**Kick-off: flight case for a DJ controller and laptop**

Mobile DJs buy small two-channel controllers, carry them in a rucksack and break them. We want a flight case that protects controller and laptop on the road and then serves as the playing stand. Plan for 3,000 a year.

**What goes in**
- Controller: up to 370 mm wide, 340 deep, 70 high, 6 kg. It needs at least 25 mm of padding at its sides and underneath.
- Laptop: up to 360 x 260 x 18 mm closed, 3 kg. It travels in the case.

**In use**
- The controller is played without leaving the case. At least 250 mm of its depth must be free from above, with the laptop in reach on the case.
- Sockets on the controller's front edge must be reachable through a space at least 300 mm wide and 60 high.
- Moving the laptop into its playing place takes one hand and no more than 30 N, wherever the hand takes hold.
- The case mustn't tip with the laptop in place, even before the controller is in.

**On the road**
- Outside no more than 600 x 600 mm in plan and 290 high, for van shelves. Empty, no more than 12 kg.
- One person carries it in one hand. The handle must hold 500 N.
- The lid mustn't rattle. It opens and shuts without tools, with no more than 50 N from any finger.
- Loaded, the case must bear its weight on any one corner on concrete.
- Dry venues and vans, up to 40 °C.

**Money and making**
- Works cost: no more than 90 euros.
- We are a case maker's workshop. We have no paint shop, and special tooling has to pay for itself on the first year's cases.

# The design

**What the loads come to**

A 12 kg case with a 6 kg controller and a 3 kg laptop weighs about 21 kg, or 206 N. The handle's 500 N is about 2.4 times that, which covers a jerk. One corner must bear about 200 N. The controller needs 370 mm plus 25 mm of padding a side, so the bay must be at least 420 mm wide.

**Where the laptop goes**

Beside the controller, the two need 370 + 360 = 730 mm, and the limit is 600. Behind it they need 340 + 260 = 600 mm before any padding or wall. So the laptop travels above the controller.

A fixed shelf above it must leave room for hands. The controller's top lies 173 mm above the table, and 100 mm of hand room puts the shelf at 273, with the laptop and lid still to come. That breaks the 290 mm limit. The shelf therefore lies low, 198 mm above the table, and slides back over the rear wall.

The bay is 436 mm wide. It holds 30 mm of floor foam and two 45 mm mats, 436 x 480 mm, of 25 mm pluck-out cubes. The owner plucks a 375 x 350 mm pocket in the upper mat, and leaves one row of cubes in front of it and three behind. Round the pocket lies a 25 mm layer of plain foam, 432 mm wide to pass between the tails of the rails' rivets: a U, open to the front, and a loose strip that closes it. The controller then stands 23 mm proud of the base's rim, level with the layer, and about 21 mm below the shelf's lowest rivets. A loose 20 mm pad lies over it on the road.

**A lid that leaves the shelf its path**

A lid hinged at the rear would stand where the shelf goes. This lid lifts off. Its rim has a groove, 4.5 mm deep, over a 4 mm tongue on the base. When the case hangs from its rear wall, the tongue carries the lid's weight sideways and the latches only hold the joint shut.

**Getting at the front sockets**

The front wall has a U-shaped opening with a lift-out panel. A hinged flap would hang in front of the case while it is played. This panel runs on the tongues of the opening's liners, and its top profile continues the rim, so the shut lid traps it. With the panel out, 336 x 68 mm is free. The owner lifts out the layer's front strip, plucks the cubes in front of the sockets, cuts out the mat's undiced 15 mm edge there, and puts the foam back for the road.

**Thin panels in metal edges**

Moulded shells would need no edging, but at an assumed 60,000 euros of tooling they would cost 20 euros a case in the first year, out of 90. Flat panels need no such tool.

The panels are 8 mm laminated poplar plywood, finished black as bought because there is no paint shop. The case holds about 10 litres of plywood: 5 kg in poplar at 500 kg/m³, 7 kg in birch at 700. Birch would take the case from 10.9 to about 12.9 kg, over the limit. So would 12 mm poplar, which adds 2.5 kg.

Anodised 6063 profiles, mostly 1.3 to 1.5 mm thick, cover the edges. Five sections make all 22 kinds of profile piece: two angles, a tongue, a groove and a track.

**Rails, glides and the shelf bolt**

The rails stand on plywood supports inside the side walls, with their running faces 24 mm above the rim. Spacers of 16 mm set the supports inboard, so that the lid's rim passes 2.8 mm outside the bolt's keeps.

Under each side of the shelf a glide of PTFE-filled acetal hooks 1 mm under each lip of the rail. Without the hook, the overhanging shelf would tip off. Each glide has 0.8 mm of play a side, which takes up scatter in the rails' spacing.

A sprung 6 mm bolt drops into one of three keeps, at 0, 120 and 280 mm of the shelf's travel. Its lever lifts and parks in a gate, so the hand is free to push. With the bolt parked, the shelf runs right out at the back for loading the controller.

**Latches that pull**

A plain hook would leave play in the joint. A butterfly latch at the middle of each side draws its hook 8.9 mm in a 200 degree turn and stops 10 degrees past dead centre, so a pull on the lid can't open it. Its hinge pin is a 2.5 mm spring wire of about 90 N/mm. Shut, it is bowed about 1.9 mm and keeps about 170 N on the lid. The latch stays below the ball corners' 12 mm projection, so the corners meet a flat wall first.

**Handle and corners**

The latches take the sides and the opening takes the front, so the handle goes in the rear wall. A 7.94 mm steel loop folds into a drawn dish. Eight rivets share 500 N, about 63 N each on average. Eight identical drawn steel ball corners cover the ends of the edge angles.

**How it is made and what is bought**

- Plywood is routed; outlines are plain and holes have drill sizes.
- Profiles are extruded, anodised, sawn and drilled in jigs. The panel's top profile is also milled.
- Corners and dishes are drawn, which asks for sloped walls and generous radii. Flat fittings are cut and bent, with holes clear of the bends.
- Cams and shelf bolts are turned. Glides are sawn from PTFE-filled acetal profile.
- The foam layer, its strip and the loose pad are cut from sheet, in the same foam as the linings.
- Rivets, screws, tee nuts, feet, washers, spring pins and pluck foam are bought. Rivets whose tails lie on wood are the peel type, which spreads to 12 mm.

Rivet holes are 5.0 mm in the profiles and 5.4 in the plywood, so the layers line up.

**Order of assembly**

1. Glue the base walls to the floor; fit liners and rims.
2. Lay on angles, corners and braces, and rivet them.
3. Fit latches, handle and feet.
4. Bolt in the supports with their rails, then lay in the foam.
5. Frame the panel and drop it in.
6. Build the shelf, feed it into the rails and add its bolt.
7. Build the lid and try everything.

**Check against the memo**

- Outside: 534 x 544 x 258 mm over the ball corners. Met.
- Empty mass: 10.9 kg. The limit is 12. Met, if the poplar comes in at 500 kg/m³; even 600 would add only 1 kg.
- Padding: 30 mm at the sides (28 in the layer), 40 in front, 90 behind, 75 below. Met. Without the layer, the upper 25 mm of the controller's sides would stand bare above the mat. Round a smaller controller the layer stands further off, and the mat's cubes alone hold its sides. The loose pad fills 20 of the 21 mm under the shelf's rivets, so that the shelf holds the controller down. That goes for the full 70 mm of height: over a lower controller the pad rests on the layer, and the owner must fill the gap beneath it with plucked foam.
- Laptop: 22 mm over the pad for 18 mm plus a 1.5 mm strap. Met.
- Free controller depth: at the last keep the shelf's front edge stands 70 mm behind the case's middle, and the controller's front lies 195 mm before it. That frees 70 + 195 = 265 mm, or 260 with the controller at the back of its pocket. Met. A pocket in the middle of the mat would free only 240, and a last keep 40 mm further forward only 225.
- Front access: the opening is 336 x 68 mm. The lower mat stands 21 mm up behind it, but with the panel out nothing closes the top, so the controller's whole 70 mm height can be reached once the foam in front is out. Met.
- Shelf force: laptop and shelf weigh 42 N, centred 26 mm beyond the rails at the last keep, with 167 mm of glide still in them. In the middle that takes 42 x (26 + 193) / 167 x 0.2 = 11 N. A push at a corner, 231 mm to one side, also presses the glides' ends against the rails: I estimate 11 / (1 - 2 x 0.2 x 231 / 167) = 25 N. That is under 30 N, but not yet shown for every case: friction of 0.22 instead of 0.2 makes it 31 N, and a laptop at the shelf's rear edge 36 N. The PTFE in the glides should ease the corner push, to be tested; the shelf also needs a stop that keeps the laptop forward, which isn't in the model yet. A keep 80 mm further back would miss: 42 x (106 + 193) / 87 x 0.2 = 29 N in the middle, about 38 N at 50 mm to one side, and at a corner the shelf would wedge.
- Tipping: the steel handle, about 0.6 kg, draws the empty base's centre some 26 mm back. Its 59 N at 193 - 26 = 167 mm gives 9.8 N m against the shelf's 3.3 at the last keep. Met at rest, but about 23 N more on the shelf's rear edge tips it. The 9.8 - 3.3 = 6.5 N m to spare barely exceed a 30 N push, 0.2 m above the table: 6 N m. That push must be tried on an empty base, and the rear feet moved back if it tips. A keep 80 mm further back would leave about 3.
- Holding the shelf at the last keep: missed. A parked bolt passes every keep, so the shelf can run off the rails with the laptop on it. A separate sprung stop must hold it there until released by hand. Its catch, its spring and a release within the hand's reach have to be worked out, in the narrow space between rail and lid.
- Handle, 500 N: to be tested. I estimate 190 MPa in the loop's bend, in S235.
- Latch effort: 200 N x 4.5 mm = 0.9 N m, or 23 N a finger across the 40 mm wing; I estimate 44 N at the worst catch position. To be tested.
- Rattle: to be tested. The hinge wire works near its set, so a first sample must show that it keeps its pull.
- Weight on one corner: to be tested.
- 40 °C: the glides push the bolt about 0.35 mm off, within the keep's 0.8. To be tested together with the parts' scatter.
- Cost: not costed. Five profile sections, identical corners and flat panels serve it. Before release, parts and labour must be added up against the 90 euros, with the dies for the profiles and glides and the drawing tools for corners and dishes spread over the first 3,000 cases.

The shelf's sprung stop is not in the model that follows. It must be made before the case's release; without it, a laptop could fall.

design.py (build123d, millimetres) builds the pieces and their assembly, and ends with product, the parts list, where each made piece names the folder of its shop programs. Its other words: bodies: what moves as one, the first standing still; joins: how the copies of a body hold; joints: a tree, each at 0 in the pose drawn; flexible: thin and springy; stops: copies that meet at the end of a range; loops: pins that close a linkage; springs: their two ends; order: each copy with the way it comes from, and how far; show: about six seconds of the product at work; bends: pressed aside as the other moves; carries: the load of its use; yearly: how many are made in a year; spec: the ratings, loads, sizes and flows of such a product; turn: leaves its place by turning. Part 1 of 2:

FILE: design.py
"""Flight case for a DJ controller: base, lift-off lid, access panel and sliding laptop shelf."""
from math import asin, cos, degrees, radians, sin, tan

from build123d import *


# Shells. A wall's axes: x along it, y up from the joint with the other shell, z outward from the wood.
WIDTH, DEPTH, BASE_H, LID_H = 510, 520, 130, 96
PLY, WALL, SHEET, BEND = 8, 1.5, 1.2, 0.65  # panels, aluminium profiles, steel fittings and their inside radius
REBATE = PLY / 2
FOOT_D, FOOT_TIP, FOOT_H, FOOT_SEAT, FOOT_AT = 38, 32, 20, 5.6, (188, 193)
FOOT_BORE, FOOT_RECESS, FOOT_R, FOOT_WASHER = 6.4, 13, 2, (14.6, 1)  # the washer is moulded in
RIM_Z = FOOT_H + BASE_H
OPENING_W, OPENING_H, PANEL_PLAY, PANEL_LIFT = 344, 72, 0.6, 90
FRAME_X = OPENING_W / 2 - PANEL_PLAY
RELIEF = 7  # in the opening's corners, under the liners

# Extrusions
ANGLE_LEG, ANGLE_R, FLUTE_W, FLUTE_DEEP, FLUTE_PITCH = 30, 2.5, 2.4, 0.25, 7
TONGUE_LEG, GROOVE_LEG, TRACK_LEG = 18, 22, 23
SLOT, TONGUE_H, GROOVE_H, TRACK_MOUTH, MITRE_GAP = PLY + 0.4, 4, 4.5, 4.8, 0.5
GROOVE_BACK = GROOVE_H + WALL
TONGUE_HEAD = [(TONGUE_H, 2.5), (0, 3.6)]  # half sections, from the panel's middle
TONGUE_SEAT = [(-WALL, SLOT / 2), (-WALL, 2.7), (TONGUE_H - WALL, 1.5)]
T_SLOT = [(-GROOVE_H, SLOT / 2), (-WALL, SLOT / 2), (-WALL, TRACK_MOUTH / 2), (0, TRACK_MOUTH / 2)]
ANGLE_END = ANGLE_LEG - WALL + MITRE_GAP  # the angles stop short, under the ball corners
NOTCH_X, NOTCH_W, NOTCH_DEEP = FRAME_X - 1, 8.4, 2  # the panel's top passes the liners' tongues

# Fasteners
RIVET_D, RIVET_HEAD, RIVET_CROWN, RIVET_BULB, RIVET_TAIL, MANDREL_D, RIVET_HOLE = 4.8, 10.1, 2, 7, 4.8, 2.95, 5
RIVET_CLEAR = 5.4  # in the plywood, corners, braces and handle, so that their holes line up with the profiles'
PETAL_SPAN, PETAL_W, PETAL_H = 12, 3.5, 2  # a peel rivet's tail
RIM_RIVET, FRAME_RIVET, ANGLE_RIVET, ANGLE_PITCH = 12.5, 16.5, 20.5, 150
CORNER_RIVETS, BRACE_RIVETS, BRACE_LOW = [(39.5, 54.5), (54.5, 39.5)], (17, 37), 34
STUB_RIVET, SILL_RIVET, LINER_RIVETS, FRAME_END_RIVET = 196, 175, (22, 73), 143
FRAME_SIDE_INSET, FRAME_SIDE_RIVETS = 14.5, (25, 43)  # 1.5 d from the mitres and from the leg's edge
SMALL_RIVET, SMALL_HEAD, SMALL_HOLE, PILOT, M6_HOLE, TEE_HOLE = 3, (5.2, 1.8), 3.2, 2.2, 6.6, 8
M6_HEAD, TAPPING_HEAD, M6_WASHER = (10.5, 3.3), (5.5, 2.4), (12, 6.4, 1.6)  # ISO 7380, ISO 7049 and ISO 7089
TEE_FLANGE, TEE_T, TEE_D, TEE_L = 19, 1.3, 7.7, 7.7
STAPLE_W, STAPLE_L, STAPLE_WIRE, STAPLES = 12.8, 6, (0.65, 0.95), (12, 30)
PIN_D, WING_PIN_L, CRANK_L, BOLT_PIN_D, BOLT_PIN_L = 3, 28, 8, 2.5, 28  # ISO 8752 spring pins, in drilled holes
CHAMFER = 0.5

# Corners and braces. A joggle steps a fitting down from a profile onto the wood.
BALL_R, BALL_IN, BALL_DRAFT, CORNER_LEG, LOBE_R = 22.8, 12, 3, 41, 10
CORNER_WAIST, CORNER_FACES = [(-CORNER_LEG, -5), (-44.5, -20), (-51.5, -30)], (Plane.XY, Plane.YZ, Plane.ZX)
JOGGLE, JOGGLE_R, DRAW_R = 27, 6, 2.4
BRACE_LONG, BRACE_HIGH, BRACE_WIDE, BRACE_DROP, BRACE_R = 48, 25, 28, 46, 10

# Dishes
DISH_W, DISH_R, DISH_FLOOR, DISH_DRAFT, DISH_RIVET, FLANGE, DISH_JOGGLE = 104, 10, 12, 12, 45, 7, 2.8
POCKET_W, LATCH_POCKET, KEEPER_POCKET, LATCH_RIVET, KEEPER_RIVET, DISH_ROW = 74, 49.5, 25, 39, 29, 11.5
DISH_GAP = POCKET_W / 2 + 2

# Butterfly latch. Its axes stand on the hinge pin.
HINGE_Y, HINGE_Z, SWING = -37.5, -6, 48
# The pin is a spring wire of 90 N/mm in the dish's walls. The shut latch bows it by PULL less the play, and so draws the lid down.
# After GIVE, at 210 N and short of a set, it lands on the ends of the bracket's slots
WIRE_D, WIRE_L, PULL, GIVE = 2.5, POCKET_W, 2.3, 2.35
SLIDER_W, SLIDER_Z, SLIDER_FOOT, HOOK_LEG, BODY_L, LIP = 28, 1.3, 9, 2, 34, 4
CAM_Y, CAM_D, CAM_Z, CAM_T, CAM_TOP, HUB_D = 19, 18, 2.7, 1.5, 13.5, 15
THROW, OVER_CENTRE, CRANK_IN, PLAY, SIDE_PLAY = 4.5, 10, 4.5, 0.2, 0.3
WAVE_D, WAVE_BORE, WAVE_T, WAVE_H = 22, 15.2, 0.25, 0.9  # wave washer under the wing: 1.58 high when free, 35 N as fitted
SHIM = (21, 15.06, 0.5)  # DIN 988, between the wave washer and the wing's knuckles
BODY_IN, BODY_Z, CAM_TURN = SLIDER_W / 2 + 0.8, CAM_Z + CAM_T, 180 + 2 * OVER_CENTRE
WING_W, WING_L, WING_T, WING_NECK, WING_R, WING_HOLE, WING_FOLD = 40, 26, 1.5, 28, 5, (11, -19.5), 157
KNUCKLE_R, KNUCKLE_CURL = (PIN_D + PLAY) / 2, 255
WING_Z = BODY_Z + SHEET + WAVE_H + SHIM[2] + WING_T + KNUCKLE_R
BRACKET_W, BRACKET_TOP, BRACKET_R, BRACKET_RIVET = 12, 3.3, 5.5, 7
CATCH_W, CATCH_L, CATCH_BRIDGE, CATCH_RISE, CATCH_Y, CATCH_RIVET = 11, 60, 35, 5.5, -7, 24.5
HOOK_Y = CATCH_W / 2 - CATCH_Y - HINGE_Y - SHEET - PULL
CRANK = Rot(0, 0, -OVER_CENTRE) * Pos(0, -THROW, CAM_Z)

# Recessed, sprung handle in the rear wall
HANDLE_Y, HANDLE_FLANGE, HANDLE_POCKET, HANDLE_PIVOT, HANDLE_SWING, PLATE = -60, (178, 114), (138, 79), 25, 94, 1.9
ROD_D, LOOP_W, LOOP_L, LOOP_R, LOOP_GAP, GRIP_D, GRIP_BORE, GRIP_L = 7.94, 112, 52, 12, 24, 16, 7.7, 86
HUMP_IN, CLAMP_FROM, CLAMP_L, CLAMP_FOOT, CLAMP_RIVET, HANDLE_SIDE_RIVET = 8.5, -44.5, 76, 20, 11, 81.5
TAB_W, TAB_RELIEF, TAB_ROOT = LOOP_GAP - 2, 2, -1.2
STOP_Y, FINGER_W, FINGER_Y = 5.9, 96, 42
COIL_WIRE, COIL_R, COIL_PITCH, COIL_X, COIL_TURNS, COIL_RISE, COIL_LEAN = 1.2, 5.2, 1.3, 32.5, 8, 32.9, 32.8
COIL_REST, COIL_ARM, COIL_HOOK, COIL_BARB = 16.5, 19, 18.5, 10  # one leg rests on the dish; the other hooks round the loop
COIL_L = (COIL_TURNS + (90 + COIL_RISE - COIL_LEAN) / 360) * COIL_PITCH
COIL_START = Rot(-COIL_LEAN, 0, 0) * Pos(COIL_X, COIL_R, 0)
COIL_END = Rot(-COIL_RISE, 0, 0) * Pos(COIL_X + COIL_L, 0, -COIL_R)
COIL_TIPS = COIL_START * Pos(0, 0, COIL_REST), COIL_END * Pos(LOOP_W / 2 - COIL_X - COIL_L, -COIL_ARM, 0)  # where they bear
WELLS = [(COIL_X + COIL_L / 2, HANDLE_PIVOT, 12, 10, 2), (0, -10.5, 40, 16, 5)]  # for coil and fingertips: x, y, length, radius, depth
LOOP_REST = degrees(asin((GRIP_D - HUMP_IN) / 2 / LOOP_L))

# Shelf, with x along the tracks
SPACER_T, SPACER_W, RIVET_ROOM = 16, 50, 16  # the spacers are faced to size
SUPPORT_BOLTS = [(-183, -44.5), (183, -44.5)]
TRACK_X, TRACK_Z, TRACK_END, TRACK_RIVETS = WIDTH / 2 - PLY - SPACER_T, 174, 246, (-199, 233)
NOSE_ANGLE, NOSE_L, NOSE_RIVET = 27, 45, 28
SHELF_FRONT, SHELF_L, RUNNER_RIVET, GLIDE_T, GLIDE_PLAY = -208, 400, 189, 1, 0.4
GLIDE_SCREW, GLIDE_HOLE, GLIDE_PILOT = (2, 20, 4), 2.1, 1.4  # one, in the middle, lets the glide grow
RAIL_PLAY = 0.8  # a side, in each rail: both glides steer the shelf, and together take up the plywood's scatter
LEAD_BACK, LEAD_TIP, LEAD_ANGLE = 1.5, 1, 30  # the glides' pointed ends
GLIDE_H = GLIDE_T + GROOVE_H - GLIDE_PLAY
SHELF_Y, SHELF_Z = SHELF_FRONT + SHELF_L / 2, TRACK_Z + GLIDE_T + TRACK_LEG
TRIM_L, TRIM_H, TRIM_R, TRIM_RIVETS, TRIM_RIVET_Y = 440, 23, 4, (-200, 0, 200), 12
STRAP_W, STRAP_T, STRAP_X, STRAP_FALL, STRAP_LAP = 38, 1.5, 164, 50, 80

# Shelf bolt and its keeps
KEEP_W, KEEP_L, KEEP_Y, KEEP_SCREW, KEEP_FIRST = 11, 26, -12.5, 9.5, -178
KEEP_TRAVEL = 0, 120, 280  # further back, the shelf would wedge in its rails
KEEPS = [KEEP_FIRST + travel for travel in KEEP_TRAVEL]
BOLT_D, BOLT_OUT, BOLT_TIP, BOLT_L, BOLT_LIFT = 6, 5, -12, 38, 7
KEEP_PLAY = 0.8  # a side, along the rail: the bolt still drops at home when the glides are warm and long
KEEP_IN, KEEP_RISE, GUIDE_BORE = BOLT_D + 2 * KEEP_PLAY, BOLT_OUT + BOLT_D / 2 + RAIL_PLAY + PLAY, BOLT_D + PLAY
GUIDE_Y, GUIDE_H, GUIDE_TAB, GUIDE_R, GUIDE_SCREW = 1.5, 23.5, 10, 3, 8.5
BOLT_PIN_Y, LEVER_L, LEVER_OUT = 10, 24, 12  # the pin is the bolt's lever; it lies along the rail, clear of the lid
GATE_X, GATE_H, GATE_R, GATE_DIP, BOLT_TURN = 13.8, 11.5, 1, 0.5, 13  # lifted and turned in, the lever parks in the gate
SPRING_D, SPRING_WIRE, SPRING_Y = 7.4, 0.5, BOLT_PIN_Y + BOLT_PIN_D / 2
GUIDE_MID, SPRING_L = GUIDE_Y + GUIDE_H / 2, GUIDE_Y + GUIDE_H - SHEET - SPRING_Y

# Foam
FOAM, FLOOR_FOAM, BLOCK_T, BLOCK_L, TAIL_HOLE = 5, 30, 45, 480, 9
CUBE, CUBES, CUBE_SLIT, CUBE_TIE = 25, (17, 18), 0.4, 3
BAY_W, LINING_Z = 2 * (TRACK_X - PLY), FOOT_H + PLY + FLOOR_FOAM
LAYER_W, LAYER_T, LAYER_Z = BAY_W - 2 * FOAM - 4, 25, LINING_Z + 2 * BLOCK_T  # between the tails of the rails' rivets
BAY_POCKET, PAD, PAD_Y = (375, 350), (400, 340, 20), -CUBE  # the controller's pocket lies one cube forward
STRIP_W = (BLOCK_L - BAY_POCKET[1]) / 2 + PAD_Y  # in front of the pocket
LID_FOAM, LID_STRIP, LID_SIDE_STRIP = (390, 400), (390, 48), (280, 48)  # clear of the rivets and the shelf bolt
REAR_FOAM, REAR_FOAM_X = (104, 80), 141

LID_AT, LID_TURN, LID_TILT, LID_ROLL, LID_LIFT = (-189, 135, 146.5), -47, -19.5, 2.1, 180


def both_sides(points):
    return [(side * x, y) for x, y in points for side in (-1, 1)]


def four(points):
    return both_sides([(x, side * y) for x, y in points for side in (-1, 1)])


def shell_rivets(length, height):
    """The rivets that every wall has, by the stack that they grip."""
    return {"Angle rivet": both_sides([(ANGLE_PITCH / 2, ANGLE_RIVET - height)]),
            "Fitting rivet": both_sides([(length / 2 - a, b - height) for a, b in CORNER_RIVETS]),
            "Brace rivet": both_sides([(length / 2 - BRACE_RIVETS[0], -BRACE_LOW)]),
            "Rim rivet": both_sides([(length / 2 - a, -RIM_RIVET) for a in BRACE_RIVETS])}


def dish_rivets(pocket, spread):
    return {"Rim rivet": both_sides([(DISH_RIVET, -RIM_RIVET)]),
            "Fitting rivet": [(x, -pocket - DISH_ROW) for x in (-spread, 0, spread)]}


def points(*patterns):
    return [point for pattern in patterns for group in pattern.values() for point in group]


CAP_RIVETS = {"Angle rivet": four([(ANGLE_PITCH / 2, DEPTH / 2 - ANGLE_RIVET), (WIDTH / 2 - ANGLE_RIVET, ANGLE_PITCH / 2)]),
              "Fitting rivet": four([(WIDTH / 2 - a, DEPTH / 2 - b) for a, b in CORNER_RIVETS])}
OPENING_RIVETS = {"Profile rivet": both_sides([(STUB_RIVET, -RIM_RIVET), (SILL_RIVET, -OPENING_H - RIM_RIVET),
                                               *[(OPENING_W / 2 + RIM_RIVET, -y) for y in LINER_RIVETS]])}
PANEL_RIVETS = {"Profile rivet": both_sides([(FRAME_END_RIVET, -RIM_RIVET), (FRAME_END_RIVET, FRAME_RIVET - OPENING_H),
                                             *[(FRAME_X - FRAME_SIDE_INSET, -y) for y in FRAME_SIDE_RIVETS]])}
LATCH_RIVETS, KEEPER_RIVETS = dish_rivets(LATCH_POCKET, LATCH_RIVET), dish_rivets(KEEPER_POCKET, KEEPER_RIVET)
HANDLE_RIVETS = {"Stop rivet": both_sides([(ANGLE_PITCH / 2, -RIM_RIVET), (ANGLE_PITCH / 6, -RIM_RIVET)]),
                 "Handle rivet": both_sides([(ANGLE_PITCH / 2, ANGLE_RIVET - BASE_H)]),
                 "Dish rivet": both_sides([(HANDLE_SIDE_RIVET, HANDLE_Y)])}
REAR_RIVETS = shell_rivets(WIDTH, BASE_H) | {"Angle rivet": []}  # the handle's rivets hold this angle
MITRE = Rot(0, 0, NOSE_ANGLE / 2)
NOSE = Pos(SHELF_FRONT, 0) * MITRE * Pos(0, GLIDE_T) * MITRE  # it stands proud of the rail, and the glide's shoe butts on its end
LEAD_IN = [(SHELF_L / 2 - LEAD_BACK - z / tan(radians(LEAD_ANGLE)), LEAD_TIP / 2 + z) for z in (0, PLY)]
SUPPORT_RIVETS = [(x, -RIM_RIVET) for x in TRACK_RIVETS] + [tuple((NOSE * Pos(-NOSE_RIVET, -RIM_RIVET)).position)[:2]]
SUPPORT_HOLES = [(x, y + RIM_Z - TRACK_Z) for x, y in SUPPORT_BOLTS]
RUNNER_RIVETS = both_sides([(RUNNER_RIVET, -RIM_RIVET)])
KEEP_SCREWS = [(x + side * KEEP_SCREW, KEEP_Y) for x in KEEPS for side in (-1, 1)]
GUIDE_SCREWS = [(SHELF_Y - KEEP_FIRST + side * GUIDE_SCREW, GLIDE_T - GUIDE_MID) for side in (-1, 1)]
GLIDE_SEAT = Pos(0, GLIDE_H, -PLY / 2) * Rot(-90, 0, 0)
FEET, CLAMP_HOLES = four([FOOT_AT]), [(CLAMP_FROM + CLAMP_L * n / 8, -CLAMP_RIVET) for n in (1, 3, 5, 7)]
TOP, BOTTOM = (Align.CENTER, Align.MAX), (Align.CENTER, Align.MIN)
BELOW, ABOVE = (Align.CENTER, *TOP), (Align.CENTER, *BOTTOM)


def drill(diameter, centres):
    """Holes along z through the piece that is being built."""
    if centres:
        with Locations(*centres):
            Cylinder(diameter / 2, 4 * DISH_FLOOR, mode=Mode.SUBTRACT)


# Plywood panels: the outer face lies on z = 0

def cap(tee_nuts=()):
    with BuildPart() as panel:
        with BuildSketch():
            Rectangle(WIDTH, DEPTH)
        extrude(amount=-REBATE)
        with BuildSketch():
            Rectangle(WIDTH - 2 * PLY, DEPTH - 2 * PLY)
        extrude(amount=-PLY)
        drill(RIVET_CLEAR, points(CAP_RIVETS))
        drill(TEE_HOLE, tee_nuts)
    return panel.part


def end_wall(height, edge, rivets):
    with BuildPart() as panel:
        with BuildSketch(), Locations((0, -edge)):
            Rectangle(WIDTH - 2 * REBATE, height - edge - REBATE, align=TOP)
        extrude(amount=-PLY)
        drill(RIVET_CLEAR, rivets)
    return panel.part


def side_wall(height, edge, pocket, rivets, bolts=()):
    with BuildPart() as panel:
        with BuildSketch():
            with Locations((0, -edge)):
                Rectangle(DEPTH, height - edge - REBATE, align=TOP)
            RectangleRounded(POCKET_W + 1, 2 * pocket + 1, DISH_R, mode=Mode.SUBTRACT)
        extrude(amount=-PLY)
        with Locations((-DEPTH / 2, 0, -PLY), (DEPTH / 2, 0, -PLY)):
            Box(2 * PLY, 2 * height, 2 * REBATE, mode=Mode.SUBTRACT)
        drill(RIVET_CLEAR, points(shell_rivets(DEPTH, height), rivets))
        drill(M6_HOLE, bolts)
    return panel.part


def make_floor():
    return cap(FEET)


def make_lid_top():
    return cap()


def make_front_wall():
    with BuildPart() as panel:
        add(end_wall(BASE_H, WALL, points(shell_rivets(WIDTH, BASE_H), OPENING_RIVETS)))
        Box(OPENING_W + 2 * WALL, 2 * (OPENING_H + WALL), 2 * PLY, mode=Mode.SUBTRACT)
        drill(RELIEF, both_sides([(OPENING_W / 2 + WALL, -OPENING_H - WALL)]))
    return panel.part


def make_rear_wall():
    with BuildPart() as panel:
        add(end_wall(BASE_H, WALL, points(REAR_RIVETS, HANDLE_RIVETS)))
        with BuildSketch(), Locations((0, HANDLE_Y)):
            RectangleRounded(HANDLE_POCKET[0] + 1, HANDLE_POCKET[1] + 1, DISH_R)
        extrude(amount=-PLY, mode=Mode.SUBTRACT)
    return panel.part


def make_side_wall():
    return side_wall(BASE_H, WALL, LATCH_POCKET, LATCH_RIVETS, SUPPORT_BOLTS)


def make_lid_end_wall():
    return end_wall(LID_H, GROOVE_BACK, points(shell_rivets(WIDTH, LID_H)))


def make_lid_side_wall():
    return side_wall(LID_H, GROOVE_BACK, KEEPER_POCKET, KEEPER_RIVETS)


def make_access_panel():
    with BuildPart() as panel:
        with BuildSketch(), Locations((0, -WALL)):
            Rectangle(2 * (FRAME_X - GROOVE_BACK), OPENING_H - WALL - GROOVE_BACK, align=TOP)
        extrude(amount=-PLY)
        drill(RIVET_CLEAR, points(PANEL_RIVETS))
    return panel.part


def make_shelf_support():
    with BuildPart() as panel:
        with BuildSketch():
            with Locations((0, -GROOVE_BACK)):
                Rectangle(2 * TRACK_END, TRACK_Z - GROOVE_BACK - FOOT_H - PLY, align=TOP)
            with Locations(NOSE * Pos(0, -GROOVE_BACK)):
                Rectangle(3 * NOSE_L, NOSE_L, align=BOTTOM, mode=Mode.SUBTRACT)
        extrude(amount=-PLY)
        drill(RIVET_CLEAR, SUPPORT_RIVETS)
        drill(TEE_HOLE, SUPPORT_HOLES)
        drill(RIVET_ROOM, both_sides([(ANGLE_PITCH / 2, FOOT_H + PLY - TRACK_Z)]))  # over the floor's rivets
        drill(PILOT, KEEP_SCREWS)
    return panel.part


def make_spacer():
    with BuildPart() as block:
        with BuildSketch():
            Rectangle(SPACER_W, SPACER_W)
        extrude(amount=-SPACER_T)
        drill(M6_HOLE, [(0, 0)])
    return block.part


def make_shelf_board():
    with BuildPart() as panel:
        with BuildSketch():
            Rectangle(2 * TRACK_X, SHELF_L)
        extrude(amount=-PLY)
        with Locations((-TRACK_X, 0, -PLY), (TRACK_X, 0, -PLY)):
            Box(2 * PLY, SHELF_L, 2 * REBATE, mode=Mode.SUBTRACT)
        drill(RIVET_CLEAR, [(x, TRIM_RIVET_Y - SHELF_L / 2) for x in TRIM_RIVETS])
    return panel.part


def make_shelf_cheek():
    with BuildPart() as strip:
        with BuildSketch(), Locations((0, -GROOVE_BACK)):
            Rectangle(SHELF_L, TRACK_LEG - GROOVE_BACK + REBATE, align=TOP)
        extrude(amount=-PLY)
        drill(RIVET_CLEAR, RUNNER_RIVETS)
        drill(PILOT, GUIDE_SCREWS)
        with Locations(GLIDE_SEAT):
            Hole(GLIDE_PILOT / 2, GLIDE_SCREW[1] + WALL)
    return strip.part

# Extrusions: they run along x, and their sections lie in y and z

def flutes(start, end, face):
    """The outline of a fluted face, as pairs of (along, out), from start down to end."""
    count = round((start - end) / FLUTE_PITCH)
    middles = [start + (end - start) * n / count for n in range(1, count)]
    return [p for m in middles for p in [(m + FLUTE_W / 2, face), (m, face - FLUTE_DEEP), (m - FLUTE_W / 2, face)]]


def symmetric(half):
    with BuildSketch() as section:
        Polygon(*[(y, z - PLY / 2) for y, z in half], *[(y, -z - PLY / 2) for y, z in reversed(half)], align=None)
    return section.sketch


def edge_section(head, leg, seat):
    """A channel that grips a panel's edge."""
    outside = PLY / 2 + WALL
    return symmetric([*head, (0, outside), *flutes(0, -leg, outside), (-leg, outside), (-leg, SLOT / 2), *seat])


def tongue():
    return edge_section(TONGUE_HEAD, TONGUE_LEG, TONGUE_SEAT)


def groove():
    return edge_section([(-GROOVE_H, SLOT / 2), (0, SLOT / 2)], GROOVE_LEG, [(-GROOVE_BACK, SLOT / 2)])


def track():
    return edge_section(T_SLOT, TRACK_LEG, [(-GROOVE_BACK, SLOT / 2)])


def angle(leg=ANGLE_LEG):
    tip = WALL - leg
    half = [*flutes(WALL, tip, WALL), (tip, WALL), (tip, 0)]
    with BuildSketch() as section:
        Polygon((WALL, WALL), *half, (0, 0), *[(z, y) for y, z in reversed(half)], align=None)
        fillet(section.vertices().sort_by_distance((WALL, WALL))[0], ANGLE_R)
    return section.sketch


def sawn(section, start, end, rivets=(), pilots=()):
    """A length of extrusion. Each end is (x, mitre, bevel): the cut leans with y and with z."""
    with BuildPart() as bar:
        with BuildSketch(Plane.YZ):
            add(section)
        extrude(amount=DEPTH, both=True)
        for (x, mitre, bevel), keep in [(start, Keep.TOP), (end, Keep.BOTTOM)]:
            split(bisect_by=Plane((x, 0, 0), z_dir=(1, -tan(radians(mitre)), -tan(radians(bevel)))), keep=keep)
        drill(RIVET_HOLE, rivets)
        drill(PILOT, pilots)
    return bar.part

def edge_angle(start, end, rivets, inset):
    with BuildPart() as bar:
        add(sawn(angle(), (start, 0, 0), (end, 0, 0), [(x, -inset) for x in rivets]))
        with Locations(*[(x, 0, -inset) for x in rivets]):
            Cylinder(RIVET_HOLE / 2, ANGLE_LEG, rotation=(90, 0, 0), mode=Mode.SUBTRACT)
    return bar.part


def make_end_angle():
    return edge_angle(ANGLE_END - WIDTH / 2, WIDTH / 2 - ANGLE_END, (-ANGLE_PITCH / 2, ANGLE_PITCH / 2), ANGLE_RIVET)


def make_side_angle():
    return edge_angle(ANGLE_END - DEPTH / 2, DEPTH / 2 - ANGLE_END, (-ANGLE_PITCH / 2, ANGLE_PITCH / 2), ANGLE_RIVET)


def make_base_upright():
    return edge_angle(TONGUE_LEG + MITRE_GAP, BASE_H - ANGLE_END, [BRACE_LOW], BRACE_RIVETS[0])


def make_lid_upright():
    return edge_angle(GROOVE_LEG + MITRE_GAP, LID_H - ANGLE_END, [BRACE_LOW], BRACE_RIVETS[0])


def rim(section, length, rivets=(), start=None, end=None):
    """A rim profile, mitred at the shell's corners unless another end is given."""
    corner = length / 2 - MITRE_GAP
    return sawn(section, start or (-corner, 0, -45), end or (corner, 0, 45), [*shell_rivets(length, 0)["Rim rivet"], *rivets])


def make_rear_rim():
    return rim(tongue(), WIDTH, HANDLE_RIVETS["Stop rivet"])


def make_left_front_rim():
    return rim(tongue(), WIDTH, [(-STUB_RIVET, -RIM_RIVET)], end=(-OPENING_W / 2, 45, 0))


def make_right_front_rim():
    return rim(tongue(), WIDTH, [(STUB_RIVET, -RIM_RIVET)], start=(OPENING_W / 2, -45, 0))


def make_left_side_rim():
    return rim(tongue(), DEPTH, LATCH_RIVETS["Rim rivet"], end=(-DISH_GAP, 0, 0))


def make_right_side_rim():
    return rim(tongue(), DEPTH, LATCH_RIVETS["Rim rivet"], start=(DISH_GAP, 0, 0))


def make_lid_end_rim():
    return rim(groove(), WIDTH)


def make_left_lid_rim():
    return rim(groove(), DEPTH, KEEPER_RIVETS["Rim rivet"], end=(-DISH_GAP, 0, 0))


def make_right_lid_rim():
    return rim(groove(), DEPTH, KEEPER_RIVETS["Rim rivet"], start=(DISH_GAP, 0, 0))


def make_sill_liner():
    return sawn(tongue(), (-OPENING_W / 2, 45, 0), (OPENING_W / 2, -45, 0), both_sides([(SILL_RIVET, -RIM_RIVET)]))


def make_upright_liner():
    return sawn(tongue(), (-OPENING_H, 45, 0), (0, 45, 0), [(-y, -RIM_RIVET) for y in LINER_RIVETS])


def make_frame_top():
    with BuildPart() as bar:
        add(sawn(tongue(), (-FRAME_X, -45, 0), (FRAME_X, 45, 0), both_sides([(FRAME_END_RIVET, -RIM_RIVET)])))
        with BuildSketch(Plane.XZ.offset(NOTCH_DEEP)), Locations(*both_sides([(NOTCH_X + NOTCH_W / 2, -PLY / 2)])):
            SlotCenterToCenter(NOTCH_W, NOTCH_W)
        extrude(amount=-TONGUE_LEG, mode=Mode.SUBTRACT)
    return bar.part


def make_frame_bottom():
    return sawn(groove(), (-FRAME_X, -45, 0), (FRAME_X, 45, 0), both_sides([(FRAME_END_RIVET, -FRAME_RIVET)]))


def make_frame_side():
    return sawn(groove(), (0, -45, 0), (OPENING_H, 45, 0), [(y, -FRAME_SIDE_INSET) for y in FRAME_SIDE_RIVETS])


def make_left_rail(pilots=()):
    return sawn(track(), (SHELF_FRONT, -NOSE_ANGLE / 2, 0), (TRACK_END, 0, 0), SUPPORT_RIVETS[:2], pilots)


def make_right_rail():
    return make_left_rail(KEEP_SCREWS)


def make_rail_nose():
    return sawn(track(), (-NOSE_L, 0, 0), (0, NOSE_ANGLE / 2, 0), [(-NOSE_RIVET, -RIM_RIVET)])


def make_runner():  # one piece for both sides
    with BuildPart() as runner:
        add(sawn(track(), (-SHELF_L / 2, 0, 0), (SHELF_L / 2, 0, 0), RUNNER_RIVETS, GUIDE_SCREWS))
        with Locations(GLIDE_SEAT):
            Hole(GLIDE_HOLE / 2)
    return runner.part


def glide_section():  # one head lies in the runner, the other slides in the rail
    mouth, slot, shoe = TRACK_MOUTH / 2, SLOT / 2, PLY / 2 + GLIDE_T
    over, under = -WALL - PLAY, GLIDE_T + WALL + GLIDE_PLAY
    fixed = [(GLIDE_PLAY - GROOVE_H, slot), (over, slot), (over, mouth), (0, mouth)]
    sliding = [(GLIDE_T, mouth), (under, mouth), (under, slot), (GLIDE_H, slot)]
    return symmetric([*[(y, z - GLIDE_PLAY) for y, z in fixed], (0, shoe), (GLIDE_T, shoe), *[(y, z - RAIL_PLAY) for y, z in sliding]])


def make_glide():
    with BuildPart() as glide:
        add(sawn(glide_section(), (-SHELF_L / 2, 0, 0), (SHELF_L / 2, 0, 0)))
        with BuildSketch(Plane(GLIDE_SEAT)):
            Rectangle(SHELF_L, 2 * PLY)
            with BuildLine():
                half = [*LEAD_IN, *[(-x, y) for x, y in reversed(LEAD_IN)]]
                Polyline(*half, *[(-x, -y) for x, y in half], close=True)
            make_face(mode=Mode.SUBTRACT)
        extrude(amount=GLIDE_T - GLIDE_H, mode=Mode.SUBTRACT)
        with Locations(GLIDE_SEAT):
            CounterSinkHole(GLIDE_HOLE / 2, GLIDE_SCREW[2] / 2 + PLAY, counter_sink_angle=90)
    return glide.part


def make_shelf_trim():
    with BuildPart() as trim:
        add(sawn(angle(TRIM_H), (-TRIM_L / 2, 0, 0), (TRIM_L / 2, 0, 0), [(x, -TRIM_RIVET_Y) for x in TRIM_RIVETS]))
        fillet(trim.edges().filter_by(Axis.Y).group_by(Axis.Z)[0], TRIM_R)
    return trim.part


# Drawn steel fittings. A form is the solid under the sheet's inside (skin = 0) or outside (skin = its thickness).

def corner_form(skin):
    size, face, lean = 6 * ANGLE_LEG, WALL + skin, skin * tan(radians(JOGGLE / 2))
    with BuildPart() as form:
        with Locations((face, face, face)):
            Box(size, size, size, align=Align.MAX)
        fillet(form.edges().sort_by_distance((face, face, face))[:3], DRAW_R + skin)
        for plane in CORNER_FACES:
            with BuildSketch(plane.offset(face)), Locations((-ANGLE_END - lean, -ANGLE_END - lean)):
                RectangleRounded(size, size, JOGGLE_R - lean, align=Align.MAX)
            extrude(amount=-WALL, taper=90 - JOGGLE, mode=Mode.SUBTRACT)
        with BuildSketch(Plane((-BALL_IN, -BALL_IN, -BALL_IN), x_dir=(1, 1, 1), z_dir=(1, -1, 0))):
            with BuildLine():
                dome = CenterArc((0, 0), BALL_R + skin, 0, 90 - BALL_DRAFT)
                skirt = PolarLine(dome @ 1, ANGLE_LEG, 180 - BALL_DRAFT)
                Polyline(skirt @ 1, ((skirt @ 1).X, 0), dome @ 0)
            make_face()
        revolve(axis=Axis((0, 0, 0), (1, 1, 1)))
    return form.part


def make_ball_corner():
    lobes, mirrored = [(-a, -b) for a, b in CORNER_RIVETS], [(y, x) for x, y in CORNER_WAIST]
    with BuildSketch() as leaf:
        with BuildLine():
            ThreePointArc(*CORNER_WAIST)
            Polyline(CORNER_WAIST[-1], *reversed(lobes), mirrored[-1])
            ThreePointArc(*mirrored)
            Polyline(mirrored[0], (0, -CORNER_LEG), (0, 0), (-CORNER_LEG, 0), CORNER_WAIST[0])
        make_face()
        with Locations(*lobes):
            Circle(LOBE_R)
    with BuildPart() as corner:
        for plane in CORNER_FACES:  # the rim is trimmed along the diagonal
            with BuildSketch(plane):
                add(leaf.sketch)
            extrude(amount=CORNER_LEG, dir=(1, 1, 1), both=True)
        add(corner_form(SHEET), mode=Mode.INTERSECT)
        add(corner_form(0), mode=Mode.SUBTRACT)
        with Locations(*CORNER_FACES):
            drill(RIVET_CLEAR, lobes)
    return corner.part


def dish_form(skin, pocket, joggle=None, sheet=SHEET):
    slope, face = radians(DISH_DRAFT), WALL + skin
    inset = skin * (1 / cos(slope) - tan(slope))
    with BuildPart() as form:
        with Locations((0, 0, face)):
            Box(2 * HANDLE_FLANGE[0], 2 * HANDLE_FLANGE[1], 2 * DISH_FLOOR, align=BELOW)
        with BuildSketch(Plane.XY.offset(face)):
            RectangleRounded(pocket[0] - 2 * inset, pocket[1] - 2 * inset, DISH_R - inset)
        extrude(amount=-(WALL + DISH_FLOOR + sheet), taper=DISH_DRAFT, mode=Mode.SUBTRACT)
        fillet(form.faces().filter_by(Axis.Z).sort_by(Axis.Z)[1].edges(), DRAW_R + sheet - skin)
        fillet(form.faces().sort_by(Axis.Z)[-1].inner_wires()[0].edges(), DRAW_R + skin)
        if joggle:
            y, run = -joggle - skin * tan(radians(JOGGLE / 2)), WALL / tan(radians(JOGGLE))
            with BuildSketch(Plane.YZ):
                Polygon((y, face), (-HANDLE_FLANGE[1], face), (-HANDLE_FLANGE[1], skin), (y - run, skin), align=None)
            extrude(amount=HANDLE_FLANGE[0], both=True, mode=Mode.SUBTRACT)
    return form.part


def half_dish_form(skin, pocket):
    return dish_form(skin, (POCKET_W, 2 * pocket), pocket + DISH_JOGGLE)


def half_dish(pocket, rivets, floor_holes):
    with BuildPart() as dish:
        with BuildSketch():
            RectangleRounded(DISH_W, 2 * (pocket + DISH_ROW + FLANGE), DISH_R)
            with Locations((0, -MITRE_GAP)):
                Rectangle(DISH_W, DISH_W, align=BOTTOM, mode=Mode.SUBTRACT)
        extrude(amount=2 * DISH_FLOOR, both=True)
        add(half_dish_form(SHEET, pocket), mode=Mode.INTERSECT)
        add(half_dish_form(0, pocket), mode=Mode.SUBTRACT)
        drill(RIVET_HOLE, points(rivets))
        drill(SMALL_HOLE, floor_holes)
    return dish.part


def make_latch_dish():
    with BuildPart() as dish:
        add(half_dish(LATCH_POCKET, LATCH_RIVETS, both_sides([(BRACKET_RIVET, HINGE_Y)])))
        with Locations((0, HINGE_Y, HINGE_Z)):
            Cylinder((WIRE_D + PLAY) / 2, DISH_W, rotation=(0, 90, 0), mode=Mode.SUBTRACT)
    return dish.part


def make_keeper_dish():
    return half_dish(KEEPER_POCKET, KEEPER_RIVETS, both_sides([(CATCH_RIVET, CATCH_Y)]))


def capsule(length, radius):
    with BuildPart() as part:
        with BuildSketch():
            SlotCenterToCenter(length, 2 * radius)
            split(bisect_by=Plane.XZ)
        revolve(axis=Axis.X)
    return part.part


def handle_form(skin):
    """A closed dish with two wells. Between the rim and the angle its sides step down onto the wood."""
    bare, lean = 2 * (BASE_H + HANDLE_Y - ANGLE_LEG + WALL), skin * tan(radians(JOGGLE / 2))
    with BuildPart() as form:
        add(dish_form(skin, HANDLE_POCKET, sheet=PLATE))
        for x, y, length, radius, depth in WELLS:
            with Locations((x, y, radius - depth - DISH_FLOOR)):
                add(capsule(length, radius + PLATE - skin), mode=Mode.SUBTRACT)
        fillet(form.faces().filter_by(Axis.Z).sort_by(Axis.Z)[1].inner_wires().edges(), DRAW_R + skin)
        with BuildSketch(Plane.XY.offset(WALL + skin)), Locations(*both_sides([((HANDLE_POCKET[0] + bare) / 2 + DISH_JOGGLE, 0)])):
            RectangleRounded(bare - 2 * lean, bare - 2 * lean, JOGGLE_R - lean)
        extrude(amount=-WALL, taper=90 - JOGGLE, mode=Mode.SUBTRACT)
    return form.part


def make_handle_dish():
    with BuildPart() as dish:
        with BuildSketch():
            RectangleRounded(*HANDLE_FLANGE, DISH_R)
        extrude(amount=2 * DISH_FLOOR, both=True)
        add(handle_form(PLATE), mode=Mode.INTERSECT)
        add(handle_form(0), mode=Mode.SUBTRACT)
        drill(RIVET_CLEAR, [(x, y - HANDLE_Y) for x, y in points(HANDLE_RIVETS)])
        drill(SMALL_HOLE, [(x, y + HANDLE_PIVOT) for x, y in CLAMP_HOLES])
    return dish.part


# Bent steel fittings

def folded(*corners, radius=BEND, thickness=SHEET):
    """The section of a sheet that is folded along this middle line."""
    with BuildSketch() as section:
        with BuildLine():
            FilletPolyline(*corners, radius=radius + thickness / 2)
        trace(line_width=thickness)
    return section.sketch


def hat(length, inside, rise, radius=SHEET):
    x, low, high = (inside + SHEET) / 2, SHEET / 2, rise + SHEET / 2
    return folded((-length / 2, low), (-x, low), (-x, high), (x, high), (x, low), (length / 2, low), radius=radius)


def make_brace():
    mid = WALL + SHEET / 2
    with BuildSketch() as leaf:
        Polygon((ANGLE_LEG, -MITRE_GAP), (-BRACE_LONG, -MITRE_GAP), (-BRACE_LONG, -BRACE_HIGH), (-BRACE_WIDE, -BRACE_HIGH),
                (-BRACE_WIDE, -BRACE_DROP), (ANGLE_LEG, -BRACE_DROP), align=None)
        fillet(leaf.vertices().sort_by_distance((-BRACE_WIDE, -BRACE_DROP))[0], BRACE_R)
        fillet(leaf.vertices().filter_by(lambda v: v.X < 0 and v.Y >= -BRACE_HIGH - BEND), SHEET)
        with Locations(*[(-x, -RIM_RIVET) for x in BRACE_RIVETS], (-BRACE_RIVETS[0], -BRACE_LOW)):
            Circle(RIVET_CLEAR / 2, mode=Mode.SUBTRACT)
    with BuildPart() as brace:
        with BuildSketch(Plane.XZ):
            add(folded((-BRACE_LONG, mid), (mid, mid), (mid, -BRACE_LONG)))
        extrude(amount=BRACE_DROP)
        for plane in (Plane.XY, Plane.ZY):
            with BuildSketch(plane):
                Rectangle(3 * BRACE_LONG, 3 * BRACE_DROP)
                add(leaf.sketch, mode=Mode.SUBTRACT)
            extrude(amount=2 * WALL, both=True, mode=Mode.SUBTRACT)
    return brace.part


def make_catch():
    with BuildPart() as catch:
        with BuildSketch(Plane.XZ):
            add(hat(CATCH_L, CATCH_BRIDGE - 2 * SHEET, CATCH_RISE))
        extrude(amount=CATCH_W / 2, both=True)
        drill(SMALL_HOLE, both_sides([(CATCH_RIVET, 0)]))
    return catch.part


def make_latch_bracket():
    x, low = BODY_IN - SIDE_PLAY - SHEET / 2, SHEET / 2 - DISH_FLOOR - HINGE_Z
    with BuildPart() as bracket:
        with BuildSketch(Plane.XZ.offset(-GIVE / 2)):
            add(folded((-x, BRACKET_TOP), (-x, low), (x, low), (x, BRACKET_TOP)))
        extrude(amount=BRACKET_W / 2, both=True)
        fillet(bracket.edges().filter_by(Axis.X).group_by(Axis.Z)[-1], BRACKET_R)
        with BuildSketch(Plane.YZ), Locations((GIVE / 2, 0)):
            SlotCenterToCenter(GIVE, WIRE_D + PLAY)
        extrude(amount=BODY_IN, both=True, mode=Mode.SUBTRACT)
        drill(SMALL_HOLE, both_sides([(BRACKET_RIVET, 0)]))
    return bracket.part


def make_hinge_wire():
    with BuildPart() as wire:
        Cylinder(WIRE_D / 2, WIRE_L, rotation=(0, 90, 0))
    return wire.part


def make_latch_body():
    x, high, low = BODY_IN + SHEET / 2, BODY_Z + SHEET / 2, SLIDER_Z - (PLAY + SHEET) / 2
    floor, top, neck, ear = DISH_FLOOR + HINGE_Z - PLAY / 4, BODY_Z + SHEET, low + SHEET / 2 + BEND, SLIDER_FOOT - 1
    with BuildPart() as body:
        with BuildSketch(Plane.XZ):
            add(folded((-x, -floor), (-x, high), (x, high), (x, -floor)))
        extrude(amount=BODY_L, both=True)
        with BuildSketch(Plane.YZ):  # each ear's two corners stop the swing on the dish's floor
            with BuildLine():
                heel = CenterArc((0, 0), floor - SIDE_PLAY, -90, -SWING)
                toe = Vector(-floor / 2, -floor).rotate(Axis.Z, -SWING)
                Polyline(heel @ 1, toe, (toe.X, top), (BODY_L, top), (BODY_L, neck), (ear, neck), (ear, -floor), heel @ 0)
            make_face()
        extrude(amount=SLIDER_W, both=True, mode=Mode.INTERSECT)
        with BuildSketch(Plane.XZ.offset(-BODY_L)):  # lips guide the slider
            add(folded((LIP - x, low), (-x, low), (-x, high), (x, high), (x, low), (x - LIP, low)))
        extrude(amount=BODY_L - SLIDER_FOOT - 0.5)
        Cylinder((WIRE_D + PLAY) / 2, 2 * SLIDER_W, rotation=(0, 90, 0), mode=Mode.SUBTRACT)
        drill(HUB_D + PLAY, [(0, CAM_Y)])
    return body.part


def make_latch_slider():
    near, far = PLAY / 2 - THROW * sin(radians(OVER_CENTRE)), THROW + 2 * PLAY  # the slot stops the pin past dead centre
    with BuildPart() as slider:
        with BuildSketch(Plane.YZ):
            with BuildLine():
                shank = Line((SLIDER_FOOT, SLIDER_Z + SHEET / 2), (HOOK_Y, SLIDER_Z + SHEET / 2))
                hook = JernArc(shank @ 1, shank % 1, 1.5 * SHEET, -180)
                PolarLine(hook @ 1, HOOK_LEG, 180)
            trace(line_width=SHEET)
        extrude(amount=SLIDER_W / 2, both=True)
        with BuildSketch(), Locations(((near + far) / 2, CAM_Y - THROW)):
            SlotCenterToCenter(far - near, PIN_D + PLAY)
        extrude(amount=BODY_Z, mode=Mode.SUBTRACT)
    return slider.part


def make_latch_cam():
    with BuildPart() as cam:
        with BuildSketch(Plane.XY.offset(CAM_Z)):
            Circle(CAM_D / 2)
        extrude(amount=CAM_T)
        with BuildSketch(Plane.XY.offset(CAM_Z)):
            Circle(HUB_D / 2)
        extrude(amount=CAM_TOP - CAM_Z)
        chamfer(cam.edges().sort_by(Axis.Z)[-1], CHAMFER)
        with Locations((0, 0, WING_Z)):
            Cylinder(PIN_D / 2, CAM_D, rotation=(0, 90, 0), mode=Mode.SUBTRACT)
        with Locations(CRANK):
            Cylinder(PIN_D / 2, 2 * (CRANK_IN + PLAY), mode=Mode.SUBTRACT)
    return cam.part

def make_latch_wing():
    fork = HUB_D / 2 + 2 * SIDE_PLAY
    with BuildPart() as wing:
        with BuildSketch(Plane.YZ):
            with BuildLine():
                knuckle = CenterArc((0, 0), KNUCKLE_R + WING_T / 2, -90, KNUCKLE_CURL)
                PolarLine(knuckle @ 0, WING_L, 180)
                PolarLine(knuckle @ 1, KNUCKLE_R, direction=knuckle % 1)
            trace(line_width=WING_T)
        extrude(amount=WING_W / 2, both=True)
        with BuildSketch() as plan:
            half = [(WING_NECK / 2, fork), (WING_NECK / 2, -fork), (WING_W / 2, -0.6 * WING_L), (WING_W / 2, -WING_L)]
            Polygon(*reversed(half), *[(-x, y) for x, y in half], align=None)
            fillet(plan.vertices().filter_by(lambda v: v.Y < 0), WING_R)
            RectangleRounded(2 * fork, 2 * fork, SHEET, mode=Mode.SUBTRACT)
            with Locations(*both_sides([WING_HOLE])):
                Circle(RIVET_HOLE / 2, mode=Mode.SUBTRACT)
        extrude(amount=fork, both=True, mode=Mode.INTERSECT)
    return wing.part


def make_handle_clamp():  # a tab between the loop's ends keeps it in the middle
    y, low, high = (HUMP_IN + PLATE) / 2, PLATE / 2, HUMP_IN + PLATE / 2
    with BuildPart() as clamp:
        with BuildSketch(Plane.YZ.offset(CLAMP_FROM)):
            add(folded((-CLAMP_FOOT, low), (-y, low), (-y, high), (y, high), (y, SIDE_PLAY), radius=PLATE, thickness=PLATE))
        extrude(amount=CLAMP_L)
        with BuildSketch():
            with Locations((0, TAB_ROOT)):
                Rectangle(TAB_W + 2 * TAB_RELIEF, HUMP_IN, align=BOTTOM)
            Rectangle(TAB_W, HUMP_IN, align=TOP, mode=Mode.SUBTRACT)
        extrude(amount=2 * HUMP_IN, mode=Mode.SUBTRACT)
        with BuildSketch(Plane.YZ):
            with BuildLine():
                bend = JernArc((0, high), (1, 0), 1.5 * PLATE, -90)
                Line(bend @ 1, (1.5 * PLATE, SIDE_PLAY))
            trace(line_width=PLATE)
        extrude(amount=TAB_W / 2, both=True)
        drill(SMALL_HOLE, CLAMP_HOLES)
    return clamp.part

def make_handle_stop():  # two lugs stop the loop's legs, and the fingers pass between them
    with BuildPart() as stop:
        with BuildSketch() as plan:
            RectangleRounded(*HANDLE_FLANGE, DISH_R)
            with Locations((0, HANDLE_PIVOT + STOP_Y)):
                Rectangle(*HANDLE_FLANGE, align=TOP, mode=Mode.SUBTRACT)
            RectangleRounded(FINGER_W, 2 * FINGER_Y, DISH_R / 2, mode=Mode.SUBTRACT)
            fillet(plan.vertices().group_by(Axis.Y)[0], DISH_R / 2)
        extrude(amount=PLATE)
        drill(RIVET_CLEAR, [(x, y - HANDLE_Y) for x, y in HANDLE_RIVETS["Stop rivet"]])
    return stop.part


def make_handle_loop():
    half = [(LOOP_GAP / 2, 0), (LOOP_W / 2, 0), (LOOP_W / 2, -LOOP_L)]
    with BuildPart() as loop:
        with BuildLine():
            FilletPolyline(*half, *[(-x, y) for x, y in reversed(half)], radius=LOOP_R)
        with BuildSketch(Plane.YZ.offset(LOOP_GAP / 2)):
            Circle(ROD_D / 2)
        sweep()
    return loop.part


def tube(outside, inside, length):
    with BuildPart() as part:
        with BuildSketch():
            Circle(outside / 2)
            Circle(inside / 2, mode=Mode.SUBTRACT)
        extrude(amount=length)
    return part.part


def make_handle_grip():
    return tube(GRIP_D, GRIP_BORE, GRIP_L)


def make_handle_spring():  # close-wound torsion spring
    with BuildPart() as spring:
        with Locations(Plane.YZ.offset(COIL_X - COIL_WIRE / 2)):
            add(tube(2 * COIL_R + COIL_WIRE + 0.02, 2 * COIL_R - COIL_WIRE, COIL_L + COIL_WIRE))
        with BuildSketch(Plane(COIL_START * Pos(0.01, 0, 0))):
            Circle(COIL_WIRE / 2)
        extrude(amount=COIL_REST)
        with BuildLine(Plane(COIL_END)):
            FilletPolyline((-0.01, 0), (-0.01, -COIL_ARM), (COIL_HOOK, -COIL_ARM), (COIL_HOOK, COIL_BARB - COIL_ARM),
                           radius=2 * COIL_WIRE)
        with BuildSketch(Plane(COIL_END * Pos(-0.01, 0, 0) * Rot(90, 0, 0))):
            Circle(COIL_WIRE / 2)
        sweep()
    return spring.part


# Shelf bolt

def make_keep():
    with BuildPart() as keep:
        with BuildSketch(Plane.XZ):
            add(hat(KEEP_L, KEEP_IN, KEEP_RISE, BEND))
        extrude(amount=KEEP_W / 2, both=True)
        drill(SMALL_HOLE, both_sides([(KEEP_SCREW, 0)]))
    return keep.part


def make_bolt_guide():
    y, reach, room = (GUIDE_H - SHEET) / 2, BOLT_OUT + GUIDE_TAB / 2, BOLT_PIN_D / 2 + SIDE_PLAY
    run, park = (BOLT_OUT + GATE_X * tan(radians(turn)) for turn in (LEVER_OUT, LEVER_OUT - BOLT_TURN))
    seat = BOLT_PIN_Y - BOLT_PIN_D / 2 - GUIDE_MID
    ledge, roof = seat + BOLT_LIFT, seat + BOLT_LIFT + BOLT_PIN_D + SIDE_PLAY
    with BuildPart() as guide:
        with BuildSketch(Plane.XZ):
            add(folded((-KEEP_L / 2, SHEET / 2), (GATE_X, SHEET / 2), (GATE_X, GATE_H)))
        extrude(amount=GUIDE_H / 2 - SHEET - BEND, both=True)
        fillet(guide.edges().filter_by(Axis.Z).group_by(Axis.X)[0] + guide.edges().filter_by(Axis.X).group_by(Axis.Z)[-1], GUIDE_R)
        with BuildSketch(Plane.YZ) as gate:
            Polygon((seat, run + room), (seat, run - room), (ledge, run - room), (ledge - GATE_DIP, park - room),
                    (roof, park - room), (roof, run + room), align=None)
            fillet(gate.vertices(), GATE_R)
        extrude(amount=2 * GATE_X, mode=Mode.SUBTRACT)
        with BuildSketch(Plane.YZ):
            add(folded((-y, reach), (-y, SHEET / 2), (y, SHEET / 2), (y, reach)))
        extrude(amount=GUIDE_TAB / 2, both=True)
        fillet(guide.edges().filter_by(Axis.Y).filter_by_position(Axis.Z, reach - PLAY, reach + PLAY), GUIDE_TAB / 2 - 1)
        with Locations((0, 0, BOLT_OUT)):
            Cylinder(GUIDE_BORE / 2, 2 * GUIDE_H, rotation=(90, 0, 0), mode=Mode.SUBTRACT)
        drill(SMALL_HOLE, both_sides([(GUIDE_SCREW, 0)]))
    return guide.part


def make_shelf_bolt():
    with BuildPart() as bolt:
        with BuildSketch(Plane.XY.offset(BOLT_TIP)):
            Circle(BOLT_D / 2)
        extrude(amount=BOLT_L)
        chamfer(bolt.edges().filter_by(GeomType.CIRCLE), CHAMFER)
        with Locations((0, 0, BOLT_PIN_Y)):
            Cylinder(BOLT_PIN_D / 2, 2 * BOLT_D, rotation=(0, 90, 0), mode=Mode.SUBTRACT)
    return bolt.part


def make_bolt_spring():
    return tube(SPRING_D, SPRING_D - 2 * SPRING_WIRE, SPRING_L)


# Foam and webbing

def foam(length, width, thickness=FOAM, notch=None):
    with BuildPart() as pad:
        with BuildSketch():
            Rectangle(length, width)
            if notch:
                with Locations((0, width / 2)):
                    RectangleRounded(*notch, FOAM, mode=Mode.SUBTRACT)
        extrude(amount=thickness)
    return pad.part


def make_shelf_pad():
    return foam(2 * TRACK_X, SHELF_L)


def make_floor_lining():
    return foam(BAY_W, BLOCK_L, FLOOR_FOAM)


def make_support_lining():  # it covers the rail too, and follows the nose
    with BuildPart() as pad:
        with BuildSketch():
            with Locations((0, -GLIDE_T)):
                Rectangle(2 * TRACK_END, TRACK_Z - GLIDE_T - LINING_Z, align=TOP)
            with Locations(NOSE * Pos(0, -GLIDE_T)):
                Rectangle(3 * NOSE_L, NOSE_L, align=BOTTOM, mode=Mode.SUBTRACT)
        extrude(amount=FOAM)
        drill(TAIL_HOLE, SUPPORT_RIVETS)
    return pad.part


def make_rear_lining():
    return foam(*REAR_FOAM)


def make_lid_top_lining():
    return foam(*LID_FOAM)


def make_lid_end_lining():
    return foam(*LID_STRIP)


def make_lid_side_lining():
    return foam(*LID_SIDE_STRIP, notch=(POCKET_W + FOAM, 2 * (KEEPER_POCKET - FOAM)))


def make_foam_block():
    """A pluck-foam mat, bought ready diced: the owner tears out cubes to suit the controller."""
    with BuildPart() as mat:
        add(foam(BAY_W - 2 * FOAM, BLOCK_L, BLOCK_T))
        with GridLocations(CUBE, 0, CUBES[0] + 1, 1):
            Box(CUBE_SLIT, CUBE * CUBES[1] + CUBE_SLIT, BLOCK_T - CUBE_TIE, align=ABOVE, mode=Mode.SUBTRACT)
        with GridLocations(0, CUBE, 1, CUBES[1] + 1):
            Box(CUBE * CUBES[0] + CUBE_SLIT, CUBE_SLIT, BLOCK_T - CUBE_TIE, align=ABOVE, mode=Mode.SUBTRACT)
    return mat.part


def make_foam_layer():  # a U round the controller's pocket
    return foam(LAYER_W, BLOCK_L - STRIP_W, LAYER_T, notch=(BAY_POCKET[0], 2 * BAY_POCKET[1]))


def make_front_strip():  # it lifts out, to reach the sockets
    return foam(LAYER_W, STRIP_W, LAYER_T)


def make_controller_pad():
    return foam(*PAD)


def make_strap():  # hook-and-loop webbing, wrapped round the shelf and lapped at the back
    half = STRAP_T / 2
    front, rear, pad = -SHELF_L / 2 - WALL - half, SHELF_L / 2 + half, PLY + FOAM + half
    lip, lap = TRIM_H - WALL + 1.5 * half, pad + STRAP_T + PLAY / 2
    with BuildPart() as strap:
        with BuildSketch(Plane.YZ):
            add(folded((rear - STRAP_LAP / 2, pad), (front + STRAP_FALL, pad), (front, lip), (front, -WALL - half), (rear, -half),
                       (rear, lap), (rear - 1.5 * STRAP_LAP, lap), radius=STRAP_T, thickness=STRAP_T))
        extrude(amount=STRAP_W / 2, both=True)
    return strap.part


# Bought parts

def turned(*outline):
    with BuildPart() as part:
        with BuildSketch(Plane.XZ):
            Polygon(*outline, align=None)
        revolve(axis=Axis.Z)
    return part.part


def make_blind_rivet(outer, inner=0, peel=False):
    """Set through a panel on z = 0, with so much metal outside and inside it; one piece with its mandrel"""
    r, eye, back, crown = RIVET_D / 2, MANDREL_D / 2, -PLY - inner, outer + RIVET_CROWN
    end, spread = (back - PETAL_H, PETAL_SPAN / 2) if peel else (back - RIVET_TAIL, RIVET_BULB / 2)
    with BuildPart() as rivet:
        with BuildSketch(Plane.XZ):
            with BuildLine():
                Polyline((spread, back), (r, back), (r, outer), (RIVET_HEAD / 2, outer))
                RadiusArc((RIVET_HEAD / 2, outer), (eye, crown), -RIVET_HEAD / 1.5)
                Polyline((eye, crown), (eye, outer), (0, outer), (0, end), (r, end), (spread, back))
            make_face()
        revolve(axis=Axis.Z)
        if peel:  # the tail splits into four petals, which spread on the wood
            with BuildSketch(Plane.XY.offset(back)):
                Circle(PETAL_SPAN)
                for turn in (-45, 45):
                    Rectangle(1.5 * PETAL_SPAN, PETAL_W, turn, mode=Mode.SUBTRACT)
            extrude(amount=-PETAL_H, mode=Mode.SUBTRACT)
    return rivet.part


def make_solid_rivet(grip):
    r, head, high, dome = SMALL_RIVET / 2, SMALL_HEAD[0] / 2, SMALL_HEAD[1], 2.8
    with BuildPart() as rivet:
        with BuildSketch(Plane.XZ):
            with BuildLine():
                Polyline((head, 0), (r, 0), (r, -grip), (head, -grip))
                RadiusArc((head, -grip), (0, -grip - high), dome)
                Line((0, -grip - high), (0, high))
                RadiusArc((0, high), (head, 0), dome)
            make_face()
        revolve(axis=Axis.Z)
    return rivet.part
